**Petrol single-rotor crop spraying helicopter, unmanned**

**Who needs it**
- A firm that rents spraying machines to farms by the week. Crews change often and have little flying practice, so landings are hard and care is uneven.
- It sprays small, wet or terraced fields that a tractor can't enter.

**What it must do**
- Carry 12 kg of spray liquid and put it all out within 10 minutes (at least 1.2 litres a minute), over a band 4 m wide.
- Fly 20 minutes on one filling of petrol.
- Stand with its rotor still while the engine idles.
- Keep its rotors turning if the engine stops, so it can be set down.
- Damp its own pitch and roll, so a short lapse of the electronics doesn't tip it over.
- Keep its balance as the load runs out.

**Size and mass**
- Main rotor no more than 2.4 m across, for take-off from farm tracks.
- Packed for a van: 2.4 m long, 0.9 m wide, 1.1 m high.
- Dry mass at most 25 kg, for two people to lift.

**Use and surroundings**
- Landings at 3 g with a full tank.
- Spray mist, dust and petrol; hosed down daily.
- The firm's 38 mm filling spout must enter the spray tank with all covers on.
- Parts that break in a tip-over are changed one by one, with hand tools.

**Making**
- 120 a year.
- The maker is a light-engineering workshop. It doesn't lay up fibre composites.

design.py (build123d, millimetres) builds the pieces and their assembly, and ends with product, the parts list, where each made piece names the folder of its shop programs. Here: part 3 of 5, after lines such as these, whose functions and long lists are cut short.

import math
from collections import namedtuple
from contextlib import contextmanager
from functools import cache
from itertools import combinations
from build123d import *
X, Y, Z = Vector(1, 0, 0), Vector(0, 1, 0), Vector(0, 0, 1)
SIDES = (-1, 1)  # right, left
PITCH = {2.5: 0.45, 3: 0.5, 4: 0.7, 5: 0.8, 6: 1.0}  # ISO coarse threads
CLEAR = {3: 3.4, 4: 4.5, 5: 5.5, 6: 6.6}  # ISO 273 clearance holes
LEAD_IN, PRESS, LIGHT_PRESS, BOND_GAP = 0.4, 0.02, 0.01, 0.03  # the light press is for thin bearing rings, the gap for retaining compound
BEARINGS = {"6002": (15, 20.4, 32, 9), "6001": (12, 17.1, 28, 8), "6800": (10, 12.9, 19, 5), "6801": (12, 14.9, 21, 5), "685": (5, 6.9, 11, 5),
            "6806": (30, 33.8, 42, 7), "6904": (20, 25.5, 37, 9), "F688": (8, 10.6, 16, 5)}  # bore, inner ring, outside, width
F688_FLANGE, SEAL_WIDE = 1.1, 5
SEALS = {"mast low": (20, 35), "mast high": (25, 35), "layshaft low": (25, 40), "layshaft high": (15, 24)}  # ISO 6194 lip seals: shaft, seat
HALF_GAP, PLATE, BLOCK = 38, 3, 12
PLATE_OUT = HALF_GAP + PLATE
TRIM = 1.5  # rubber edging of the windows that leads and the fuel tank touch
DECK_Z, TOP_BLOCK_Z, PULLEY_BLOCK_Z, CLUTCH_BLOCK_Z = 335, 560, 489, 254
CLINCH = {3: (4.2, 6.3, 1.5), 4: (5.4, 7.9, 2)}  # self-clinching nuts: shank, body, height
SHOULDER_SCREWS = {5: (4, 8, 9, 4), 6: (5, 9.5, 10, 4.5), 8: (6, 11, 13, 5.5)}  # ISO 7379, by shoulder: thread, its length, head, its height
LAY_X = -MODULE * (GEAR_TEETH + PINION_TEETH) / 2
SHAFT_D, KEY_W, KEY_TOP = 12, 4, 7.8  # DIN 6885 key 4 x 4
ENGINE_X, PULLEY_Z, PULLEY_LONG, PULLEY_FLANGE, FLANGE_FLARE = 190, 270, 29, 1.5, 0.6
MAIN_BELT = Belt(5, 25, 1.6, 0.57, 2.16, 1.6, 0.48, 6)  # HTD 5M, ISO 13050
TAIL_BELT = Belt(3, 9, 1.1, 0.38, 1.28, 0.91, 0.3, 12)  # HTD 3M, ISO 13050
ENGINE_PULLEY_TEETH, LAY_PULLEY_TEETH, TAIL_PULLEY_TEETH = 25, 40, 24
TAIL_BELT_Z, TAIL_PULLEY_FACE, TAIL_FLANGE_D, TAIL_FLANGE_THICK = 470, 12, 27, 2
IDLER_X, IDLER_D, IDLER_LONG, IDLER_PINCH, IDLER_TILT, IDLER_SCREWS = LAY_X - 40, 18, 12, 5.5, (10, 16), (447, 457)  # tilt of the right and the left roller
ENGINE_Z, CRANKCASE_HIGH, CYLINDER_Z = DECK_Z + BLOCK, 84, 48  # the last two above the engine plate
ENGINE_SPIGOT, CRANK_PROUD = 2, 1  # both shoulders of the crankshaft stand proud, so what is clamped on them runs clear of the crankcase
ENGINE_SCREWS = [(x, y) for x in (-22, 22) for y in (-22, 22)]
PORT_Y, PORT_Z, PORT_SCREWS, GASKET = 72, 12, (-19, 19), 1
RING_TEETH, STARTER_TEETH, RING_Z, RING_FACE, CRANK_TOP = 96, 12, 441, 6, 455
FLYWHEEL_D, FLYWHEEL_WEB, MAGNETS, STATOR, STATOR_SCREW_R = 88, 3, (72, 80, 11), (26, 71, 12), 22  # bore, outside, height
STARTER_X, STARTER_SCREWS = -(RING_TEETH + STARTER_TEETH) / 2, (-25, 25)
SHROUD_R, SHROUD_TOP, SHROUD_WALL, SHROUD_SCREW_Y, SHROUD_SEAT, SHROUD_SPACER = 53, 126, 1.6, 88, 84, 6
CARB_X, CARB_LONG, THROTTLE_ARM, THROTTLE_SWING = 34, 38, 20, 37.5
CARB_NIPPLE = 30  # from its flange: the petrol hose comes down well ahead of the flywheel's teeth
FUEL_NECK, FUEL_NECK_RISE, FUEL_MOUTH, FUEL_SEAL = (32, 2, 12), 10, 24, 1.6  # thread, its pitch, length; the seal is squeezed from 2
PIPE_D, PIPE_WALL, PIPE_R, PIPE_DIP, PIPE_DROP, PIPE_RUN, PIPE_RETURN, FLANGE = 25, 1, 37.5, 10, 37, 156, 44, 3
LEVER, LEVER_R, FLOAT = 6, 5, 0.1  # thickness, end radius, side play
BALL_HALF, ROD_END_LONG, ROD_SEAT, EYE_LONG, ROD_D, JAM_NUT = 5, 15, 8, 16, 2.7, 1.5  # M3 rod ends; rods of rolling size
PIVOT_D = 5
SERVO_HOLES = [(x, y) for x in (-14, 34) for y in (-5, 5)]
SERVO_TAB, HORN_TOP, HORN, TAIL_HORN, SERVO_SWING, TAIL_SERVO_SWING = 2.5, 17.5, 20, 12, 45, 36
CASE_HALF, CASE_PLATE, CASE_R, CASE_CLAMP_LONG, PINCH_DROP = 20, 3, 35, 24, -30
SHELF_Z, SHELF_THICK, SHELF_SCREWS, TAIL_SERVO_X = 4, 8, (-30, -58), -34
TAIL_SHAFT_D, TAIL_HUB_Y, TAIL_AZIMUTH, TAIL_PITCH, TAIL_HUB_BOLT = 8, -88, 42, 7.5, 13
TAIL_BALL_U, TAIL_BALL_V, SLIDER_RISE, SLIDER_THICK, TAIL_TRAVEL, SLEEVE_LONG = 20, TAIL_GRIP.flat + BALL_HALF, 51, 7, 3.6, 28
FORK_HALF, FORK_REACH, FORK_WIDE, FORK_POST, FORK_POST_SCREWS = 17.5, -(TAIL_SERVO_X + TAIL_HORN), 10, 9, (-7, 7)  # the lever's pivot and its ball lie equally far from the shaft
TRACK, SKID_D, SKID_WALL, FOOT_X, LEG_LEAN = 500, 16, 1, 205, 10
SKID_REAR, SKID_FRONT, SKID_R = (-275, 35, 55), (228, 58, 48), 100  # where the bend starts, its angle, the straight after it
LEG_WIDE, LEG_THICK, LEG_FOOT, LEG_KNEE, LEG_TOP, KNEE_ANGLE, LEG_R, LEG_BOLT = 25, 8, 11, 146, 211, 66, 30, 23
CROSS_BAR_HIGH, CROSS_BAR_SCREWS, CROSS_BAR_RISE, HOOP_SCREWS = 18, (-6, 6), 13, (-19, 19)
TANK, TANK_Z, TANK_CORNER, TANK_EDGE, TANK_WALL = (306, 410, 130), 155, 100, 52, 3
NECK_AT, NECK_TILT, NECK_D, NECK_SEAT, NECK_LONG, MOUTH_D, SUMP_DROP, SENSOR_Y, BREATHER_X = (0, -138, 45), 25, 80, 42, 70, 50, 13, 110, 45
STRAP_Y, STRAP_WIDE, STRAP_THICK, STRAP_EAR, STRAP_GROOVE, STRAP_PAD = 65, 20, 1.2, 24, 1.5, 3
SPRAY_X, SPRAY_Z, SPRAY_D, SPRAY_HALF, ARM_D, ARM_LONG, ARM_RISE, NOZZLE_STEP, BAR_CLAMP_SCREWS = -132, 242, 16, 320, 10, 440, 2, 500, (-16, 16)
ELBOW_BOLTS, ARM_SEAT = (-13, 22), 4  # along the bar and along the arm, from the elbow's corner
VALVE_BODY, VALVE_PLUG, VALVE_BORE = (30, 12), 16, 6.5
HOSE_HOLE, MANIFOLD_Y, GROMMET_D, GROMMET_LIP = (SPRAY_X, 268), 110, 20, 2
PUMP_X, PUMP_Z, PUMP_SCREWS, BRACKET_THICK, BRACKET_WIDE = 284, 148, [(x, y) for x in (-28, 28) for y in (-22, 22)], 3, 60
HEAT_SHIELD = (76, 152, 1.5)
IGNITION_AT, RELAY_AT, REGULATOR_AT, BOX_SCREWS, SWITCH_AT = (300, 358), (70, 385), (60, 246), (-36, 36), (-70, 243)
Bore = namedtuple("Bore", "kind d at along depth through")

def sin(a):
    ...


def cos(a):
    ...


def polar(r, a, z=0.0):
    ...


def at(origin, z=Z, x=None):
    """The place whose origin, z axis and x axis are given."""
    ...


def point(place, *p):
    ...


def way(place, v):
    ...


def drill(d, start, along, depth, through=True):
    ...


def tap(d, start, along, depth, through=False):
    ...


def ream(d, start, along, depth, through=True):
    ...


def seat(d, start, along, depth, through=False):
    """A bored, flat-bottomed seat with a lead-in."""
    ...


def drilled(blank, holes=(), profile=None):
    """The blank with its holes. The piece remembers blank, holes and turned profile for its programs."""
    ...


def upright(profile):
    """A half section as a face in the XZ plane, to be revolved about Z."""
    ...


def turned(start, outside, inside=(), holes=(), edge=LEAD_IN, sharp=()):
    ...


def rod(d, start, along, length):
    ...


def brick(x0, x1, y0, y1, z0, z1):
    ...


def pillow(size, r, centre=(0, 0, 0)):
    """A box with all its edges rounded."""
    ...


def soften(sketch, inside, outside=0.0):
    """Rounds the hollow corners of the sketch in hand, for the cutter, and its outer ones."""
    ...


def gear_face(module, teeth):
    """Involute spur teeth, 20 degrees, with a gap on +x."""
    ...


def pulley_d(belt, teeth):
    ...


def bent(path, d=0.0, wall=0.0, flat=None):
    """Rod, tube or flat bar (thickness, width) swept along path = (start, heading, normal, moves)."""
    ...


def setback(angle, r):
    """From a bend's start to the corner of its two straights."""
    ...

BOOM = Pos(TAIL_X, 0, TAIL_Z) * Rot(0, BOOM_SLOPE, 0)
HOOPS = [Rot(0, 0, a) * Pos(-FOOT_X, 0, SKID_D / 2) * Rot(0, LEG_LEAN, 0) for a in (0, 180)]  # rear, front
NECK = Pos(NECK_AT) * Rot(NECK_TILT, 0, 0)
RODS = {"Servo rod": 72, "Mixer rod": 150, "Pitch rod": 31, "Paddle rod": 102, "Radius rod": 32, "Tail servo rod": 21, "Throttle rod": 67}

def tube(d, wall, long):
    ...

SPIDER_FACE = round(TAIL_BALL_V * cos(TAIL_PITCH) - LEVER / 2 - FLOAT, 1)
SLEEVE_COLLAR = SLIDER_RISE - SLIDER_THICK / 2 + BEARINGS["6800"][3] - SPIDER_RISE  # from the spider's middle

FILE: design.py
def make_pitch_sleeve():
    """Bronze, three and a half diameters long, it slides on the tail shaft; its collar and the spider hold the slider's bearing between them."""
    bore, ring, *_ = BEARINGS["6800"]
    return turned(-3.5, [(bore - 0.01, SLEEVE_COLLAR), (ring - 0.3, SLEEVE_LONG - 3.5)], [(TAIL_SHAFT_D + 0.03, SLEEVE_LONG - 3.5)], edge=0.3)


def make_tail_spider():
    """Bonded on the pitch sleeve, it turns with the tail shaft."""
    bore, ring, _, wide = BEARINGS["6800"]
    reach, shoulder = TAIL_BALL_U + 4.5, SLEEVE_COLLAR - wide
    with BuildPart() as spider:
        with BuildSketch(Plane.XY.offset(-3.5)):
            RectangleRounded(2 * reach, 2 * SPIDER_FACE, 1.5)
            with Locations([(s * reach, s * SPIDER_FACE) for s in SIDES]):
                RectangleRounded(32, 14, 4.5, mode=Mode.SUBTRACT)
        extrude(amount=7)
        add(rod(ring - 0.3, (0, 0, 0), Z, shoulder))
    return drilled(spider.part, [ream(bore + BOND_GAP, (0, 0, shoulder), -Z, shoulder + 3.5), *(tap(3, (s * TAIL_BALL_U, -s * SPIDER_FACE, 0), s * Y, SPIDER_FACE * 2 - 7, True) for s in SIDES)])


def make_tail_slider():
    """Stands still. The lever's fork takes it by two pins on its diameter, so the push lies on the shaft's axis and nothing cocks it."""
    _, _, outside, wide = BEARINGS["6800"]
    with BuildPart() as slider:
        with BuildSketch() as outline:
            Circle(outside / 2 + 3)
            Rectangle(8, 2 * FORK_HALF)
            soften(outline, 4.5)
        extrude(amount=SLIDER_THICK)
    holes = [seat(outside - PRESS, (0, 0, SLIDER_THICK), -Z, wide), seat(outside - 3, (0, 0, SLIDER_THICK - wide), -Z, SLIDER_THICK - wide, True)]
    return drilled(slider.part, holes + [tap(3, (0, s * FORK_HALF, SLIDER_THICK / 2), -s * Y, 5.8) for s in SIDES])


FORK_BALL_RISE, FORK_SLOT = SHELF_Z + SHELF_THICK + HORN_TOP, 1.5


def make_tail_lever():
    """A fork that turns on its post ahead of the shaft and has its ball behind it, which doubles the servo's push; x runs forward from the shaft, y up."""
    inner, ball, back = FORK_HALF + FLOAT, -FORK_REACH, FORK_REACH + FORK_POST / 2 + 2.5
    outer = inner + LEVER
    with BuildPart() as fork:
        with BuildSketch(Plane.XY.offset(-FORK_WIDE / 2)) as outline:
            Polygon((ball - 4.5, inner), (ball - 4.5, FORK_BALL_RISE), (ball + 4.5, FORK_BALL_RISE), (ball + 11, outer), (back + 1, outer), (back + 5, outer - 4),
                    (back + 5, 4 - outer), (back + 1, -outer), (-6, -outer), (-6, -inner), (back, -inner), (back, inner), align=None)
            soften(outline, 1.6)
        extrude(amount=FORK_WIDE)
    with BuildPart() as slotted:
        add(fork.part)
        with BuildSketch(Plane.XZ):
            SlotCenterToCenter(FORK_SLOT, PIVOT_D)
        extrude(amount=outer, both=True, mode=Mode.SUBTRACT)
    part = drilled(slotted.part, [tap(3, (ball, FORK_BALL_RISE, 0), -Y, 7), *(ream(PIVOT_D, (FORK_REACH, s * outer, 0), -s * Y, LEVER) for s in SIDES)])
    part.blank = fork.part
    return part


def make_lever_post():
    """It stands on the right tail plate; z runs outward."""
    pivot_z = -TAIL_HUB_Y - SLIDER_RISE - CASE_HALF - CASE_PLATE
    with BuildPart() as post:
        with BuildSketch():
            RectangleRounded(FORK_POST, 2 * FORK_HALF, 0.5)
        extrude(amount=pivot_z + 4.5)
    return drilled(post.part, [*(tap(3, (0, y, 0), Z, 8) for y in FORK_POST_SCREWS), *(tap(3, (0, s * FORK_HALF, pivot_z), -s * Y, 7) for s in SIDES)])


# ================================================================ Landing gear
def skid_path():
    (rear, back, tail), (front, up, tip) = SKID_REAR, SKID_FRONT
    heading = Vector(cos(back), 0, -sin(back))
    start = Vector(rear - SKID_R * sin(back), 0, SKID_R * (1 - cos(back))) - heading * tail
    return start, heading, -Y, [tail, (back, SKID_R), front - rear, (up, SKID_R), tip]


def make_skid():
    return drilled(bent(skid_path(), SKID_D, SKID_WALL), [drill(4.2, (s * FOOT_X, -SKID_D / 2, 0), Y, SKID_D) for s in SIDES])


def make_skid_plug():
    with BuildPart() as plug:
        with BuildSketch(Plane.XZ) as section:
            Polygon((0, -12), (SKID_D / 2 - SKID_WALL - 0.05, -12), (SKID_D / 2 - SKID_WALL - 0.05, 0), (SKID_D / 2, 0), (SKID_D / 2, 5), (0, 5), align=None)
            fillet(section.vertices().group_by(Axis.Y)[-1].sort_by(Axis.X)[-1], 4)
        revolve(axis=Axis.Z)
    return plug.part


def hoop_path():
    knee, shoulder = KNEE_ANGLE, 90 - KNEE_ANGLE
    slope = (LEG_TOP - LEG_KNEE) / cos(knee)
    half = [LEG_KNEE - LEG_FOOT - setback(knee, LEG_R), (knee, LEG_R), slope - setback(knee, LEG_R) - setback(shoulder, LEG_R), (shoulder, LEG_R)]
    return (0, -TRACK / 2, LEG_FOOT), Z, -X, half + [TRACK - 2 * slope * sin(knee) - 2 * setback(shoulder, LEG_R)] + half[::-1]


def make_leg_hoop():
    top = LEG_TOP + LEG_THICK / 2
    holes = [drill(CLEAR[5], (0, y, top), -Z, LEG_THICK) for y in HOOP_SCREWS] + [tap(4, (0, s * STRAP_Y, top), -Z, LEG_THICK, True) for s in SIDES]
    holes += [drill(4.2, (0, s * (TRACK + LEG_THICK) / 2, LEG_BOLT), -s * Y, LEG_THICK) for s in SIDES]
    return drilled(bent(hoop_path(), flat=(LEG_THICK, LEG_WIDE)), holes)


FOOT_HALF, SOCKET_HALF = SKID_D / 2 + 2.5, LEG_THICK / 2 + 3


def make_foot():
    """Straddles the skid and takes the leaning leg in a socket."""
    lean = Rot(0, LEG_LEAN, 0)
    with BuildPart() as foot:
        with BuildSketch(Plane.YZ):
            Circle(FOOT_HALF)
            with Locations((0, -5), (0, 0)):
                Rectangle(2 * FOOT_HALF, 10)
        extrude(amount=19, both=True)
        with BuildSketch(Plane(lean)):
            RectangleRounded(LEG_WIDE + 5, 2 * SOCKET_HALF, 2.5)
        extrude(amount=LEG_BOLT + 8)
        add(brick(-LEG_WIDE / 2 - 0.2, LEG_WIDE / 2 + 0.2, -LEG_THICK / 2 - 0.15, LEG_THICK / 2 + 0.15, LEG_FOOT, 50).moved(lean), mode=Mode.SUBTRACT)
        with BuildSketch(Plane.YZ), Locations((0, -10)):
            SlotCenterToCenter(20, SKID_D + 0.1, rotation=90)
        extrude(amount=30, both=True, mode=Mode.SUBTRACT)
        add(brick(-30, 30, -30, 30, -6, -20), mode=Mode.SUBTRACT)
        for centre in ((0, 0, 0), point(lean, 0, 0, LEG_BOLT)):
            add(rod(4.3, Vector(centre) - Y * 20, Y, 40), mode=Mode.SUBTRACT)
    return foot.part


# ================================================================ Spray system
def girth(y, sink):
    with BuildSketch(Plane.XZ.offset(-y)) as section:
        RectangleRounded(TANK[0] - 2 * sink, TANK[2] - 2 * sink, TANK_EDGE - sink)
    return section.sketch.face().outer_wire()


def shield(y, grow):
    """A pointed arch."""
    ends = [Vector(s * (44 + 1.35 * grow), y, -10 - grow) for s in SIDES]
    arcs = [Edge.make_three_point_arc(end, (s * (28 + 0.72 * grow), y, 19 + 0.7 * grow), (0, y, 36 + 1.1 * grow)) for s, end in zip(SIDES, ends)]
    return Wire([*arcs, Edge.make_line(*ends[::-1])])


def tank_body(sink):
    """The tank as a solid, sink below its outer skin. The trough on top is a baffle that is open below; a breather vents the side beyond it."""
    long, wide, high = (v - 2 * sink for v in TANK)
    with BuildPart() as body:
        with BuildSketch():
            RectangleRounded(long, wide, TANK_CORNER - sink)
        extrude(amount=high / 2, both=True)
        fillet(body.edges().group_by(Axis.Z)[0] + body.edges().group_by(Axis.Z)[-1], TANK_EDGE - sink)
        floor = STRAP_WIDE / 2 + 0.2 + 0.3 * sink
        for s in SIDES:  # grooves for the straps
            sections = [girth(s * STRAP_Y + dy, sink + deep) for dy, deep in ((-floor - 3, -0.5), (-floor, STRAP_GROOVE), (floor, STRAP_GROOVE), (floor + 3, -0.5))]
            add(brick(-long, long, s * STRAP_Y - floor - 3, s * STRAP_Y + floor + 3, -high, high) - Solid.make_loft(sections, ruled=True), mode=Mode.SUBTRACT)
        with BuildSketch(Plane.YZ), Locations((0, TANK[2] / 2)):
            SlotOverall(70 + 2 * sink, 24 + 2 * sink, rotation=90)
        extrude(amount=long, both=True, mode=Mode.SUBTRACT)
        fillet([e for e in body.edges(Select.NEW) if abs(e.center().Y) < 20], 7 - sink)
        for s in SIDES:  # the raised shield on each end
            add(Solid.make_loft([shield(s * (wide / 2 + 2 - back), 0.7 * back - 0.5 * sink) for back in (0, 16)], ruled=True))
        skirt = [(0, -30), (NECK_D / 2 + 16 - sink, -30), (NECK_D / 2 + 16 - sink, 12 - 0.3 * sink), (NECK_D / 2 + 5 - sink, NECK_SEAT - 5 - 0.5 * sink),
                 (NECK_D / 2 - 0.4 * sink, NECK_SEAT - sink), (0, NECK_SEAT - sink)]
        add(Solid.revolve(upright(skirt), 360, Axis.Z).moved(NECK))
        add(Solid.make_cone(22 - 0.4 * sink, 42 - 0.4 * sink, SUMP_DROP + 7, Plane((0, 0, sink - TANK[2] / 2 - SUMP_DROP))))
    return body.part


def make_spray_tank():
    mouth = drill(MOUTH_D, point(NECK, 0, 0, NECK_SEAT), way(NECK, -Z), TANK_WALL + 1)
    holes = [drill(GROMMET_D, (0, 0, -TANK[2] / 2 - SUMP_DROP), Z, TANK_WALL + 1), *(drill(GROMMET_D, (x, SENSOR_Y, TANK[2] / 2), -Z, TANK_WALL + 1) for x in (0, BREATHER_X))]
    return drilled(tank_body(0) - tank_body(TANK_WALL), [mouth, *holes])


def strap_path():
    """From the rear hoop round the tank to the front hoop."""
    ear, half, r = way(HOOPS[0], X), (TANK[0] + STRAP_THICK) / 2 - STRAP_GROOVE, 1.5 * STRAP_THICK
    screw = point(HOOPS[0], 0, 0, LEG_TOP - (LEG_THICK + STRAP_THICK) / 2)
    corner = screw + ear * ((-half - screw.X) / ear.X)
    turn, round_ = 90 - LEG_LEAN, TANK_EDGE - STRAP_GROOVE + STRAP_THICK / 2
    side = [STRAP_EAR - setback(turn, r), (turn, r), corner.Z - (TANK_Z - TANK[2] / 2 + TANK_EDGE) - setback(turn, r), (-90, round_)]
    return corner - ear * STRAP_EAR, ear, Y, side + [TANK[0] - 2 * TANK_EDGE] + side[::-1]


def make_tank_strap():
    holes = [drill(CLEAR[4], point(hoop, 0, 0, LEG_TOP - LEG_THICK / 2), way(hoop, -Z), STRAP_THICK) for hoop in HOOPS]
    return drilled(bent(strap_path(), flat=(STRAP_THICK, STRAP_WIDE)), holes)


def make_strap_pad():
    """Backs a strap's ear right up to its bend"""
    with BuildPart() as pad:
        with BuildSketch():
            with Locations((4, 0)):
                RectangleRounded(22, STRAP_WIDE, 2)
            Circle(CLEAR[4] / 2, mode=Mode.SUBTRACT)
        extrude(amount=STRAP_PAD)
    return pad.part


def make_heat_shield():
    """Bright sheet on spacers, with air on both sides, between the silencer and the pump's bracket"""
    with BuildPart() as sheet:
        with BuildSketch():
            RectangleRounded(*HEAT_SHIELD[:2], 10)
        extrude(amount=HEAT_SHIELD[2])
    return drilled(sheet.part, [drill(CLINCH[4][0], (x, y, HEAT_SHIELD[2]), -Z, HEAT_SHIELD[2]) for x, y in PUMP_SCREWS])


def bracket_path():
    """From under the front hoop down and forward."""
    t, tab, dip, r = BRACKET_THICK, way(HOOPS[1], -X), 55, 1.5 * BRACKET_THICK
    start = point(HOOPS[1], 0, 0, LEG_TOP - (LEG_THICK + t) / 2) - tab * 11
    corner = start + tab * 32
    slope = (corner.Z - PUMP_Z - t / 2) / sin(dip)
    first, second = setback(dip + LEG_LEAN, r), setback(dip, r)
    return start, tab, Y, [32 - first, (dip + LEG_LEAN, r), slope - first - second, (-dip, r), PUMP_X + 38 - corner.X - slope * cos(dip) - second]


def make_pump_bracket():
    holes = [drill(CLEAR[5], point(HOOPS[1], 0, y, LEG_TOP - LEG_THICK / 2), way(HOOPS[1], -Z), BRACKET_THICK) for y in HOOP_SCREWS]
    holes += [drill(CLEAR[4], (PUMP_X + x, y, PUMP_Z), Z, BRACKET_THICK) for x, y in PUMP_SCREWS]
    return drilled(bent(bracket_path(), flat=(BRACKET_THICK, BRACKET_WIDE)), holes)


def make_spray_bar():
    holes = [drill(3.2, (0, SPRAY_D / 2, SPRAY_HALF + s * (PLATE_OUT + 12)), -Y, SPRAY_D) for s in SIDES]
    return drilled(tube(SPRAY_D, 1, 2 * SPRAY_HALF), holes + [drill(3.2, (SPRAY_D / 2, 0, SPRAY_HALF + s * (SPRAY_HALF + ELBOW_BOLTS[0])), -X, SPRAY_D) for s in SIDES])


def make_spray_arm():
    return drilled(tube(ARM_D, 1, ARM_LONG), [drill(3.2, (ARM_D / 2, 0, ELBOW_BOLTS[1] - ARM_SEAT), -X, ARM_D)])


def make_bar_clamp():
    with BuildPart() as clamp:
        with BuildSketch():
            SlotCenterToCenter(2 * BAR_CLAMP_SCREWS[1], 12)
            with Locations([(x, 0) for x in BAR_CLAMP_SCREWS]):
                Circle(CLEAR[3] / 2, mode=Mode.SUBTRACT)
        extrude(amount=4)
        with BuildSketch():
            RectangleRounded(22, 22, 7)
        extrude(amount=18)
        add(rod(SPRAY_D + 0.2, (0, 0, 0), Z, 18), mode=Mode.SUBTRACT)
        add(rod(3.3, (0, -12, 12), Y, 24), mode=Mode.SUBTRACT)
    return clamp.part


def make_spray_elbow():
    """Joins the bar, on -z, to an arm that rises toward +y. Each is held by a cross bolt, so the arms come off for carrying."""
    rise = Vector(0, sin(ARM_RISE), cos(ARM_RISE))
    with BuildPart() as elbow:
        add(rod(SPRAY_D + 6, (0, 0, -26), Z, 32))
        add(rod(ARM_D + 6, (0, 0, 0), rise, 36))
        add(rod(SPRAY_D + 0.15, (0, 0, 0), -Z, 26), mode=Mode.SUBTRACT)
        add(rod(ARM_D + 0.15, rise * ARM_SEAT, rise, 40), mode=Mode.SUBTRACT)
        for centre in (Z * ELBOW_BOLTS[0], rise * ELBOW_BOLTS[1]):
            add(rod(3.3, centre - X * 15, X, 30), mode=Mode.SUBTRACT)
    return elbow.part


# ================================================================ Standard parts and bought units, by their outer sizes
def hexagon(flats, z, high):
    return Solid.extrude(Face(Wire.make_polygon([polar(flats / 2 / cos(30), 60 * k, z) for k in range(6)])), Z * high)


def cap_screw(d, long):
    head, key = {3: (5.5, 2.5), 4: (7, 3), 5: (8.5, 4), 6: (10, 5)}[d]
    with BuildPart() as screw:
        revolve(upright([(0, -long), (0.38 * d, -long), (d / 2, 0.12 * d - long), (d / 2, 0), (head / 2, 0), (head / 2, 0.9 * d), (0.45 * head, d), (0, d)]), Axis.Z)
        add(hexagon(key, 0.45 * d, d), mode=Mode.SUBTRACT)
    return screw.part


def shoulder_screw(d, long):
    thread_d, thread_long, head, high = SHOULDER_SCREWS[d]
    return solid_of([turned(-long - thread_long, [(thread_d, -long), (d - 0.02, 0), (head, high)], edge=0)], [hexagon(thread_d - 2 + (d < 8), 0.4 * high, high)])


def button_screw(d, long):
    head, key = 1.9 * d, {3: 2, 4: 2.5, 5: 3}[d]
    with BuildPart() as screw:
        revolve(upright([(0, -long), (0.38 * d, -long), (d / 2, 0.12 * d - long), (d / 2, 0), (head / 2, 0), (head / 2, 0.08 * d), (0.86 * d, 0.22 * d), (0.39 * d, 0.55 * d), (0, 0.55 * d)]), Axis.Z)
        add(hexagon(key, 0.15 * d, d), mode=Mode.SUBTRACT)
    return screw.part


def tapping_screw(d, long):
    with BuildPart() as screw:
        revolve(upright([(0, -long), (0.3, -long), (d / 2, 0.8 * d - long), (d / 2, 0), (0.95 * d, 0), (0.95 * d, 0.48 * d), (0.62 * d, 0.83 * d), (0, 0.83 * d)]), Axis.Z)
        for size in ((0.9 * d, 0.6), (0.6, 0.9 * d)):
            with Locations((0, 0, 0.83 * d)):
                Box(*size, 2.4, mode=Mode.SUBTRACT)
    return screw.part


def set_screw(d, long):
    with BuildPart() as screw:
        revolve(upright([(0, -long), (0.38 * d, -long), (d / 2, 0.12 * d - long), (d / 2, 0), (0, 0)]), Axis.Z)
        add(hexagon(d / 2, -d / 2, d), mode=Mode.SUBTRACT)
    return screw.part


def lock_nut(d):
    flats, body, high = {3: (5.5, 2.4, 4), 4: (7, 3.2, 5), 5: (8, 4.7, 6.2), 6: (10, 5.2, 7)}[d]
    with BuildPart() as nut:
        add(hexagon(flats, 0, body))
        add(Solid.make_cone(0.47 * flats, 0.4 * flats, high - body, Plane.XY.offset(body)))
        add(rod(d, (0, 0, 0), Z, high), mode=Mode.SUBTRACT)
    return nut.part


def ring(bore, outside, wide, z=0.0):
    with BuildPart() as piece:
        with BuildSketch(Plane.XY.offset(z)):
            Circle(outside / 2)
            if bore:
                Circle(bore / 2, mode=Mode.SUBTRACT)
        extrude(amount=wide)
    return piece.part


def solid_of(adds, cuts=(), holes=()):
    with BuildPart() as unit:
        for shape in adds:
            add(shape)
        for shape in cuts:
            add(shape, mode=Mode.SUBTRACT)
    return drilled(unit.part, holes)

def slab(long, wide, r, z0, z1, x=0.0, y=0.0):
    with BuildPart() as piece:
        with BuildSketch(Plane.XY.offset(z0)), Locations((x, y)):
            RectangleRounded(long, wide, r)
        extrude(amount=z1 - z0)
    return piece.part


def ball(d, half):
    return solid_of([Solid.make_sphere(d / 2) & brick(-d, d, -d, d, -half, half)])


def rod_end():
    body = [ring(0, 11.5, 4, -2), rod(6, (5, 0, 0), X, ROD_END_LONG - 5)]
    return solid_of(body, [Solid.make_sphere(4.02)], [tap(3, (ROD_END_LONG, 0, 0), -X, ROD_SEAT)])


def rod_end_ball():
    return solid_of([Solid.make_sphere(4), ring(0, 4.3, 2 * BALL_HALF, -BALL_HALF)], [ring(0, 3.05, 20, -10)])


def servo_case():
    """The output stands on z over the origin; z = 0 is the underside of the tabs."""
    body = [slab(40, 20, 2, -28, 9, 10), slab(54, 18, 2, 0, SERVO_TAB, 10), ring(0, 15, 2.5, 9)]
    return solid_of(body, [ring(0, 6.05, 10, 3), *(rod(3.6, (x, y, -1), Z, 5) for x, y in SERVO_HOLES)])


def servo_output(horn):
    arm = [ring(0, 6, HORN_TOP - 3, 3), ring(0, 12, 4, HORN_TOP - 4), slab(horn + 7, 6, 2.9, HORN_TOP - 4, HORN_TOP, -horn / 2)]
    return solid_of(arm, holes=[tap(3, (-horn, 0, HORN_TOP), -Z, 4, True)])


def engine():
    """z = 0 is its mounting face; the cylinders lie along y."""
    adds, cuts = [slab(58, 58, 6, 0, 12), ring(0, 64, CRANKCASE_HIGH), ring(0, 31.98, ENGINE_SPIGOT, -ENGINE_SPIGOT), brick(20, CARB_X, -19, 19, CYLINDER_Z - 19, CYLINDER_Z + 19)], [ring(0, 16.05, 100, -4), rod(16, (CARB_X, 0, CYLINDER_Z), -X, 10)]
    holes = [tap(5, (x, y, 0), Z, 9) for x, y in ENGINE_SCREWS] + [tap(4, (CARB_X, s * 13, CYLINDER_Z + s * 13), -X, 9) for s in SIDES]
    holes += [tap(4, polar(STATOR_SCREW_R, 120 * k, CRANKCASE_HIGH), -Z, 9) for k in range(3)]
    for s in SIDES:
        axis = at((0, 0, CYLINDER_Z), s * Y, X)
        adds += [rod(46, (0, 0, CYLINDER_Z), s * Y, 102), *(slab(64, 64, 12, z, z + 2).moved(axis) for z in range(45, 102, 7))]
        adds += [rod(15, (0, s * 100, CYLINDER_Z), s * Y, 32), rod(11, (0, s * 125, CYLINDER_Z), X, 24)]  # spark plug and its cap
        adds += [slab(34, 52, 6, PORT_Z + GASKET, CYLINDER_Z - 14, 0, s * PORT_Y), rod(13, (0, s * SHROUD_SCREW_Y, CYLINDER_Z), Z, SHROUD_SEAT - CYLINDER_Z)]
        cuts += [rod(PIPE_D - 2 * PIPE_WALL, (0, s * PORT_Y, PORT_Z), Z, 18)]
        holes += [tap(5, (0, s * PORT_Y + y, PORT_Z + GASKET), Z, 10) for y in PORT_SCREWS] + [tap(4, (0, s * SHROUD_SCREW_Y, SHROUD_SEAT), -Z, 10)]
    return solid_of(adds, cuts, holes)


def crankshaft():
    foot, top = CLUTCH_BLOCK_Z + BLOCK - BEARINGS["6001"][3] + 0.2 - ENGINE_Z, CRANK_TOP - 0.2 - ENGINE_Z
    keys = [brick(0, KEY_TOP - 0.1, 0.02 - KEY_W / 2, KEY_W / 2 - 0.02, z, z + 14) for z in (-19, CRANKCASE_HIGH + 3)]
    journal = ring(0, 16, CRANKCASE_HIGH + ENGINE_SPIGOT + 2 * CRANK_PROUD, -ENGINE_SPIGOT - CRANK_PROUD)
    return solid_of([ring(0, SHAFT_D, top - foot, foot), journal, *keys], holes=[tap(6, (0, 0, foot), Z, 15), tap(6, (0, 0, top), -Z, 15)])


def stator():
    bore, outside, high = STATOR
    holes = [rod(d, polar(STATOR_SCREW_R, 120 * k, z), Z, high) for k in range(3) for d, z in ((CLEAR[4], 0), (7.6, 7))]
    return solid_of([ring(bore, 54, 2), ring(bore, outside, high - 2, 2)], holes)


def lip_seal(shaft, outside):
    """Its lip is stretched over the shaft, and its rubber case is tight in the seat."""
    r, rim = shaft / 2, outside / 2 + 0.08
    with BuildPart() as seal:
        revolve(upright([(r + 2.5, 0), (rim, 0), (rim, SEAL_WIDE), (r + 1, SEAL_WIDE), (r - 0.2, 3.5), (r + 1, 2)]), Axis.Z)
    return seal.part


def carburettor():
    body = [brick(0, CARB_LONG, -19, 19, -19, 19), rod(22, (CARB_LONG, 0, 0), X, 14), rod(4, (CARB_NIPPLE, 0, 19), Z, 9)]
    return solid_of(body, [rod(16, (0, 0, 0), X, 60), rod(6.05, (CARB_LONG / 2, -20, 0), Y, 40), *(rod(CLEAR[4], (0, s * 13, s * 13), X, CARB_LONG) for s in SIDES)])


def throttle_spindle():
    """With its butterfly; z is the spindle, and the lever points along x."""
    parts = [ring(0, 6, 40, -19), slab(THROTTLE_ARM + 9, 9, 4.4, 19.5, 23.5, THROTTLE_ARM / 2), rod(15, polar(-0.4, 45), polar(1, 45), 0.8)]
    return solid_of(parts, holes=[tap(3, (THROTTLE_ARM, 0, 23.5), -Z, 4, True)])


def starter():
    """Its pinion is drawn back; it jumps up into the ring gear while it cranks."""
    pinion = Solid.extrude(gear_face(1, STARTER_TEETH).moved(Pos(0, 0, 85)), Z * 7)
    return solid_of([slab(34, 62, 6, 0, 5), ring(0, 36, 78), ring(0, 8, 100), pinion], [rod(CLEAR[4], (0, y, 0), Z, 5) for y in STARTER_SCREWS])


def flanged_box(long, wide, high):
    return solid_of([slab(long, wide, 3, 0, high), slab(2 * BOX_SCREWS[1] + 10, 14, 3, 0, 2)], [rod(CLEAR[3], (x, 0, 0), Z, 2) for x in BOX_SCREWS])


def main_belt():
    small, large = (pulley_d(MAIN_BELT, n) / 2 + 0.01 for n in (ENGINE_PULLEY_TEETH, LAY_PULLEY_TEETH))
    span = ENGINE_X - LAY_X
    a = math.degrees(math.acos((large - small) / span))
    with BuildPart() as belt:
        for grow, mode in ((MAIN_BELT.back, Mode.ADD), (0, Mode.SUBTRACT)):
            with BuildSketch():
                with BuildLine():
                    rear = ThreePointArc(*(polar(large + grow, t) for t in (a, 180, -a)))
                    front = ThreePointArc(*(polar(small + grow, t) + X * span for t in (-a, 0, a)))
                    Line(rear @ 1, front @ 0)
                    Line(front @ 1, rear @ 0)
                make_face()
            extrude(amount=MAIN_BELT.wide, mode=mode)
    return belt.part


def tail_belt():
    """It leaves the upright layshaft square, passes the two guide rollers, and makes a quarter twist on its way to the crosswise tail shaft. Neither belt has its teeth drawn"""
    wide, back = TAIL_BELT.wide, TAIL_BELT.back
    r = pulley_d(TAIL_BELT, TAIL_PULLEY_TEETH) / 2 + 0.01 + back / 2
    pinch = Vector(IDLER_X - LAY_X, IDLER_PINCH)
    wrap = math.degrees(math.atan2(pinch.Y, pinch.X) - math.acos(r / pinch.length))
    front, rear = Pos(LAY_X, 0, TAIL_BELT_Z), BOOM * Rot(90, 0, 0) * Rot(0, 0, 180)
    section = lambda place: Wire.make_polygon([point(place, 0, y * back / 2, z * wide / 2) for y, z in ((-1, -1), (1, -1), (1, 1), (-1, 1))])
    with BuildPart() as belt:
        for place, half in ((front, wrap), (rear, 90)):
            add(Solid.revolve(Face(section(Rot(0, 0, -90 - half) * Pos(0, r, 0))), 2 * half, Axis.Z).moved(place))
        for s, tilt in zip(SIDES, IDLER_TILT):
            roller, end = Vector(IDLER_X, s * IDLER_PINCH, TAIL_BELT_Z), BOOM * Pos(0, 0, s * r) * Rot(90, 0, 0)
            between = [Pos(roller + (end.position - roller) * (k / 8)) * Rot(s * tilt + (90 - s * tilt) * k / 8, 0, 0) for k in range(8)]
            add(Solid.make_loft([section(place) for place in (front * Rot(0, 0, s * (wrap - 90)) * Pos(0, s * r, 0), *between, end)], ruled=True))
    return belt.part


def pump():
    """It hangs under z = 0, motor on the right, head on the left."""
    parts = [slab(68, 56, 5, -3, 0), rod(44, (0, -70, -25), Y, 82), pillow((46, 50, 47), 6, (0, 36, -25.5)), rod(9, (0, 58, -25), Y, 18)]
    return solid_of(parts, [rod(CLEAR[4], (x, y, -3), Z, 3) for x, y in PUMP_SCREWS], [Bore("drill", 14, Vector(-23, 36, -28), X, 10, False)])


def outlet_valve():
    """Its stem, on -z, is pushed into the tank's grommet; the hose tail lies on +x, the drain spout on -x."""
    outside, high = VALVE_BODY
    body = [ring(0, outside, high), ring(0, 14, 7, -7), rod(9, (-22, 0, high / 2), X, 52)]
    return solid_of(body, [ring(0, 8, 10, -7), ring(0, VALVE_PLUG + 0.04, high, 2), rod(VALVE_BORE, (-22, 0, high / 2), X, 52)])


def valve_plug():
    """Its lever points at the port that is open."""
    _, high = VALVE_BODY
    return solid_of([ring(0, VALVE_PLUG, high - 1, 2.02), slab(34, 9, 4, high + 0.2, high + 2.5, 9)], [ring(0, 8, high / 2 + VALVE_BORE / 2 + 0.5), rod(VALVE_BORE, (0, 0, high / 2), X, VALVE_PLUG)])


def fuel_cap():
    """z = 0 is the face that bears on the seal."""
    d, _, long = FUEL_NECK
    return solid_of([turned(2.5 - long, [(d + 6, 3.4)], edge=1), *(rod(4, p, Z, 12) for p in ((-7, 0, 0), (7, 0, 0), (0, -8, 0)))], [ring(0, d, long, -long)])


def hexagon_spacer(long):
    return solid_of([hexagon(5.5, 0, long), ring(0, 3, 5, -5)], holes=[tap(3, (0, 0, long), -Z, 5.5)])


def nozzle_body(tube_d, body_d):
    """Its clip goes round a tube along z; the body hangs toward -y."""
    parts = [ring(0, tube_d + 8, 16, -8), rod(13, (0, 0, 0), -Y, 22), rod(body_d, (0, -20, 0), -Y, 30), rod(12, (0, -50, 0), -Y, 8), rod(6, (0, -25, 0), -Z, 24)]
    return solid_of(parts, [ring(0, tube_d, 60, -30)])


def nozzle_tip():
    with BuildPart() as tip:
        revolve(upright([(6, 0), (14, 0), (14, 6), (10, 12), (4, 15), (0.6, 15), (0.6, 8), (6, 8)]), Axis.Z)
    return tip.part


def grommet(hole, bore):
    """A top-hat grommet, a little thicker than its hole; its lip stands on z = 0."""
    return turned(-5, [(hole - 1, hole + 0.4, -3.5), (hole + 0.4, 0), (hole + 5, GROMMET_LIP)], [(bore, GROMMET_LIP)], edge=0)


def edge_trim(wide, high, r):
    """It lines a window of the side plate; its lip stands on z = 0."""
    return solid_of([slab(wide, high, r, -PLATE, 0), slab(wide + 2 * TRIM, high + 2 * TRIM, r + TRIM, 0, TRIM)], [slab(wide - 2 * TRIM, high - 2 * TRIM, r - TRIM, -5, 5)])


def tank_cap():
    """z = 0 is the face that seals on the neck."""
    grip = pillow((84, 24, 30), 9, (0, 0, 4))
    knurls = [rod(7, polar(NECK_D / 2 + 10, 30 * k, -30), Z, 40) for k in range(12)]
    return solid_of([turned(-22, [(NECK_D + 16, 1), (NECK_D + 16, NECK_D + 4, 6)]), grip], [ring(0, NECK_D, 30, -30), *knurls])


# ================================================================ The record of what goes where, and in which order
pieces, shapes, copies, bodies, joins, joints, stops, loops, drives = {}, {}, {}, {"frame": []}, [], [], [], [], []
open_steps = [[]]
BLACK, ALLOY, STEEL, WHITE = "black anodised", "aluminium", "steel", "white plastic"
AL6061, AL7075, AL5052, CRMO, STAINLESS = "aluminium 6061-T6", "aluminium 7075-T6", "aluminium 5052-H32", "alloy steel 42CrMo4", "stainless steel 304"
CASE_STEEL, SHAFT_STEEL = "case-hardening steel 16MnCr5", "stainless steel 420"


def thread(male, d, start, end, pitch=None):
    return {"male": male, "d": d, "pitch": pitch or PITCH[d], "from": list(start), "to": list(end)}


def tapped(shape):
    return [thread(False, h.d, h.at, h.at + h.along * h.depth) for h in getattr(shape, "holes", ()) if h.kind == "tap"]


def made(name, shape, material, finish, **more):
    shapes[name], pieces[name] = Compound(shape.solids()), {"folder": name.lower().replace(" ", "_"), "material": material, "finish": finish, **more}


def bought(name, shape, what, finish=None, grams=None, threads=(), **more):
    threads = [*tapped(shape), *threads]
    given = {"finish": finish, "grams": grams, "threads": threads}
    shapes[name], pieces[name] = Compound(shape.solids()), {"bought": what, **{k: v for k, v in given.items() if v}, **more}


def fit(name, place, body="frame"):
    copies.setdefault(name, []).append(place * shapes[name])
    copy = f"{name}-{len(copies[name])}"
    bodies.setdefault(body, []).append(copy)
    return copy


def put(names, source=None, travel=60, **more):
    step = {"put": [names] if isinstance(names, str) else list(names), **more}
    if source is not None:
        step |= {"from": list(Vector(source).normalized()), "travel": travel}
    open_steps[-1].append(step)
    return names


def mount(name, place, source=None, travel=60, body="frame", to=None, by=None, **more):
    """Places a copy, brings it in from source, and joins it to another."""
    copy = put(fit(name, place, body), source, travel, **more)
    if to:
        joins.append([copy, to, by])
    return copy


@contextmanager
def aside(name, source, travel):
    """What is mounted meanwhile is built aside, and then goes in as one."""
    open_steps.append([])
    yield
    steps = open_steps.pop()
    open_steps[-1].append({"group": name, "steps": steps})
    put("@" + name, source, travel)


def fasten(kind, d, long, spots, out, body="frame", stainless=True):
    """Screws whose heads bear at these spots and point along out. Those under M5 are stainless, the others of class 12.9."""
    # Every screw that goes into metal is set with thread locker, which no join names
    word, standard, model = {"cap": ("Cap", "ISO4762 M", cap_screw), "button": ("Button", "ISO7380 M", button_screw), "set": ("Set", "ISO4026 M", set_screw), "tapping": ("Tapping", "TAPPING ", tapping_screw)}[kind]
    name = f"{word} screw {standard.partition(' ')[2]}{d}x{long}"
    if name not in pieces:
        bought(name, model(d, long), f"{standard}{d}x{long}", **({"material": STAINLESS} if d < 5 and stainless else {}))
    return put([fit(name, at(spot, out), body) for spot in spots], out, long + 1)


def nut(d, spot, out, body="frame"):
    name = f"Lock nut M{d}"
    if name not in pieces:
        bought(name, lock_nut(d), f"ISO10511 M{d}", **({"material": STAINLESS} if d < 5 else {}))
    return mount(name, at(spot, out), out, 14, body)


def washer(d, spot, out, body):
    """Gives the spot on its outer face."""
    name, (bore, outside, thick) = f"Washer M{d}", {4: (4.3, 9, 0.8), 6: (6.4, 12, 1.6)}[d]
    if name not in pieces:
        bought(name, ring(bore, outside, thick), f"ISO7089 M{d}", material=STAINLESS)
    mount(name, at(spot, out), out, 14, body)
    return Vector(spot) + out * thick


def bolt(d, long, centre, out, grip, body="frame"):
    """A cap screw and a lock nut through a thickness of grip."""
    fasten("cap", d, long, [Vector(centre) + out * (grip / 2)], out, body)
    nut(d, Vector(centre) - out * (grip / 2), -out, body)


def shoulder(d, long, spot, out, body):
    name, (thread_d, thread_long, *_) = f"Shoulder screw {d}x{long}", SHOULDER_SCREWS[d]
    if name not in pieces:
        bought(name, shoulder_screw(d, long), f"socket shoulder screw {d} x {long}, M{thread_d}, class 12.9", "blackened steel", threads=[thread(True, thread_d, Z * -long, Z * (-long - thread_long))], material=CRMO)
    mount(name, at(spot, out), out, long + thread_long + 1, body)


def clinch_nut(d, spot, out, to):
    name, (shank, outside, high) = f"Clinch nut M{d}", CLINCH[d]
    if name not in pieces:
        bought(name, solid_of([ring(0, shank, 0.9, -0.9), ring(0, outside, high)], [ring(0, d, 6, -2)]), f"CLINCH M{d}", material=STAINLESS)
    mount(name, at(spot, out), out, 4, to=to, by="press")


def shim(bore, outside, thick, place, source, travel, body):
    name = f"Shim {bore}x{outside}x{thick}"
    if name not in pieces:
        bought(name, ring(bore + 0.1, outside, thick), f"shim washer {bore} x {outside} x {thick}", STEEL, material="spring steel")
    return mount(name, place, source, travel, body)


def dowel(d, long, place, source, body, to):
    name = f"Dowel {d}x{long}"
    if name not in pieces:
        bought(name, turned(0, [(d, long)], edge=0.3), f"ISO2338 {d}x{long}")
    return mount(name, place, source, long + 5, body, to, "press")


def bearing(code, place, source, travel, inner_body, outer_body, to):
    """Both rings of a ball bearing: the outer is pressed into a piece, the inner is a push fit on its ground shaft."""
    bore, between, outside, wide = BEARINGS[code]
    names = [f"Bearing {code} inner ring", f"Bearing {code} outer ring"]
    if names[0] not in pieces:
        what = {"6806": "sealed stainless ball bearing 6806 30 x 42 x 7", "6904": "sealed ball bearing 6904 20 x 37 x 9", "F688": "flanged stainless ball bearing F688 8 x 16 x 5"}.get(code, f"BEARING {code}")
        race = [(between / 2 + rise, wide / 2 + z) for rise, z in ((0, -bore / 20), (bore / 20, 0), (0, bore / 20))]
        inner = [(bore / 2 + 0.3, 0), (between / 2, 0), *race, (between / 2, wide), (bore / 2 + 0.3, wide), (bore / 2, wide - 0.3), (bore / 2, 0.3)]
        foot = [(outside / 2 + 1, 0), (outside / 2 + 1, F688_FLANGE), (outside / 2, F688_FLANGE)] if code == "F688" else [(outside / 2 - 0.3, 0), (outside / 2, 0.3)]
        outer = [(between / 2, 0), *foot, (outside / 2, wide - 0.3), (outside / 2 - 0.3, wide), (between / 2, wide), *race[::-1]]
        for name, shape in zip(names, (Solid.revolve(upright(section), 360, Axis.Z) for section in (inner, outer))):
            bought(name, shape, what, STEEL, **({} if what.startswith("BEARING") else {"material": SHAFT_STEEL if "stainless" in what else "bearing steel 100Cr6"}))
    rings = put([fit(name, place, body) for name, body in zip(names, (inner_body, outer_body))], source, travel)
    joins.append([rings[1], to, "press"])
    return rings


def seal(name, place, source, to):
    shaft, outside = SEALS[name]
    rubber = "FKM" if name.startswith("layshaft") else "NBR"  # the layshaft runs too fast for NBR
    name = f"Lip seal {shaft}x{outside}"
    bought(name, lip_seal(shaft, outside), f"radial lip seal {shaft} x {outside} x {SEAL_WIDE}", "black rubber", material=f"rubber {rubber}")
    mount(name, place, source, 30, to=to, by="press")


def thrust_bearing(size, place, source, travel, seat_body, shaft_body):
    """The housing washer with its cage lies on z = 0, the shaft washer beyond it."""
    bore, outside, wide = size
    kind = {15: "stainless thrust ball bearing 51102", 10: "stainless thrust ball bearing 51100", 5: "needle thrust bearing AXK0515 with washers"}[bore]
    names = [f"Thrust bearing {bore} housing washer", f"Thrust bearing {bore} shaft washer"]
    if names[0] not in pieces:
        for name, shape in zip(names, (ring(bore + 0.2, outside, 0.7 * wide), ring(bore, outside - 0.2, 0.3 * wide, 0.7 * wide))):
            bought(name, shape, f"{kind} {bore} x {outside} x {wide}", STEEL, material="stainless steel 420" if bore > 5 else "bearing steel 100Cr6")
    return put([fit(name, place, body) for name, body in zip(names, (seat_body, shaft_body))], source, travel)


def joint(name, kind, on, centre, axis, span=None, moves=None, **more):
    joints.append({"name": name, "type": kind, "on": on, "moves": moves or name, "at": list(centre), "axis": list(axis), **({"range": span} if span else {}), **more})


def pivot(name, face, on):
    """A bush and its screw on this face of body on, about which body name rocks."""
    out = way(face, Z)
    mount("Pivot bush", face, out, 12, on)
    fasten("cap", 3, 12, [point(face, 0, 0, LEVER + 2 * FLOAT + 0.8)], out, on)


def jam_nut(spot, along, body):
    """Locks a link's length: it is drawn up against the end of a rod end or an eye."""
    if "Jam nut M3" not in pieces:
        bought("Jam nut M3", solid_of([hexagon(5.5, 0, JAM_NUT)], [ring(0, 3, JAM_NUT)]), "ISO4035 M3", material=STAINLESS)
    mount("Jam nut M3", at(spot, along), -along, 12, body)


def ball_end(face, toward, body, host, locked=True):
    """A rod end whose ball stands on this face of body host."""
    centre, out = point(face, 0, 0, BALL_HALF), way(face, Z)
    along = (toward - centre).normalized()
    if locked:
        jam_nut(centre + along * ROD_END_LONG, along, body)
    unit = [fit("Rod end", at(centre, out - along * out.dot(along), along), body), fit("Rod end ball", at(centre, out), host)]
    put(unit, -along, 12)


def ball_screw(face, host, long):
    fasten("cap", 3, long, [point(face, 0, 0, 2 * BALL_HALF)], way(face, Z), host)


def link(name, rod_name, first, second, source, travel=25):
    """A rod with a ball at each end. An end is (face, body, length of its screw)."""
    a, b = (point(face, 0, 0, BALL_HALF) for face, *_ in (first, second))
    along = (b - a).normalized()
    with aside(name, source, travel):
        mount(rod_name, at((a + b) / 2 - along * (RODS[rod_name] / 2), along), body=name)
        for (face, host, _), other in ((first, b), (second, a)):
            ball_end(face, other, name, host)
    for end in (first, second):
        ball_screw(*end)
    joint(name, "ball", first[1], a, along, [-50, 50])
    loops.append({"between": [name, second[1]], "type": "ball", "at": list(b), "axis": list(along)})


def radius_link(name, pin_face, on, ball_face, host, source, rod_name, long):
    """A link with a pinned eye and a ball, whose screw comes later: it also drags its ring round."""
    a, b, out = point(pin_face, 0, 0, FLOAT + LEVER / 2), point(ball_face, 0, 0, BALL_HALF), way(pin_face, Z)
    along = (b - a - out * out.dot(b - a)).normalized()
    middle = a + along * ((EYE_LONG + (b - a).length - ROD_END_LONG) / 2)
    with aside(name, source, 25):
        mount(rod_name, at(middle - along * (long / 2), along), body=name)
        jam_nut(a + along * EYE_LONG, along, name)
        mount("Link eye", at(a, out, along), -along, 12, name)
        ball_end(ball_face, a, name, host, rod_name in RODS)  # on a stud, eye and rod end share one nut
    pivot(name, pin_face, on)
    joint(name, "hinge", on, a, out)
    loops.append({"between": [name, host], "type": "ball", "at": list(b), "axis": list(along)})


def servo(name, kind, place, swing, rated, speed, turn=0):
    """A servo on its four screws. Gives the face of its horn on which a ball stands."""
    out, horn = way(place, Z), place * Rot(0, 0, turn)
    unit = put([fit(f"{kind} case", place), fit(f"{kind} output", horn, name)], out, 34)
    fasten("button", 3, 6, [point(place, x, y, SERVO_TAB) for x, y in SERVO_HOLES], out)
    joint(name, "hinge", "frame", place.position, out, [-swing, swing])
    drives.append({"joint": name, "by": unit, "rated": rated[0], "peak": rated[1], "speed": speed})
    return horn * Pos(-(TAIL_HORN if kind == "Tail servo" else HORN), 0, HORN_TOP), name, 14


def on_plate(side, x, z, y=PLATE_OUT):
    """On a side plate's outer face, z outward."""
    return at((x, side * y, z), side * Y, X)
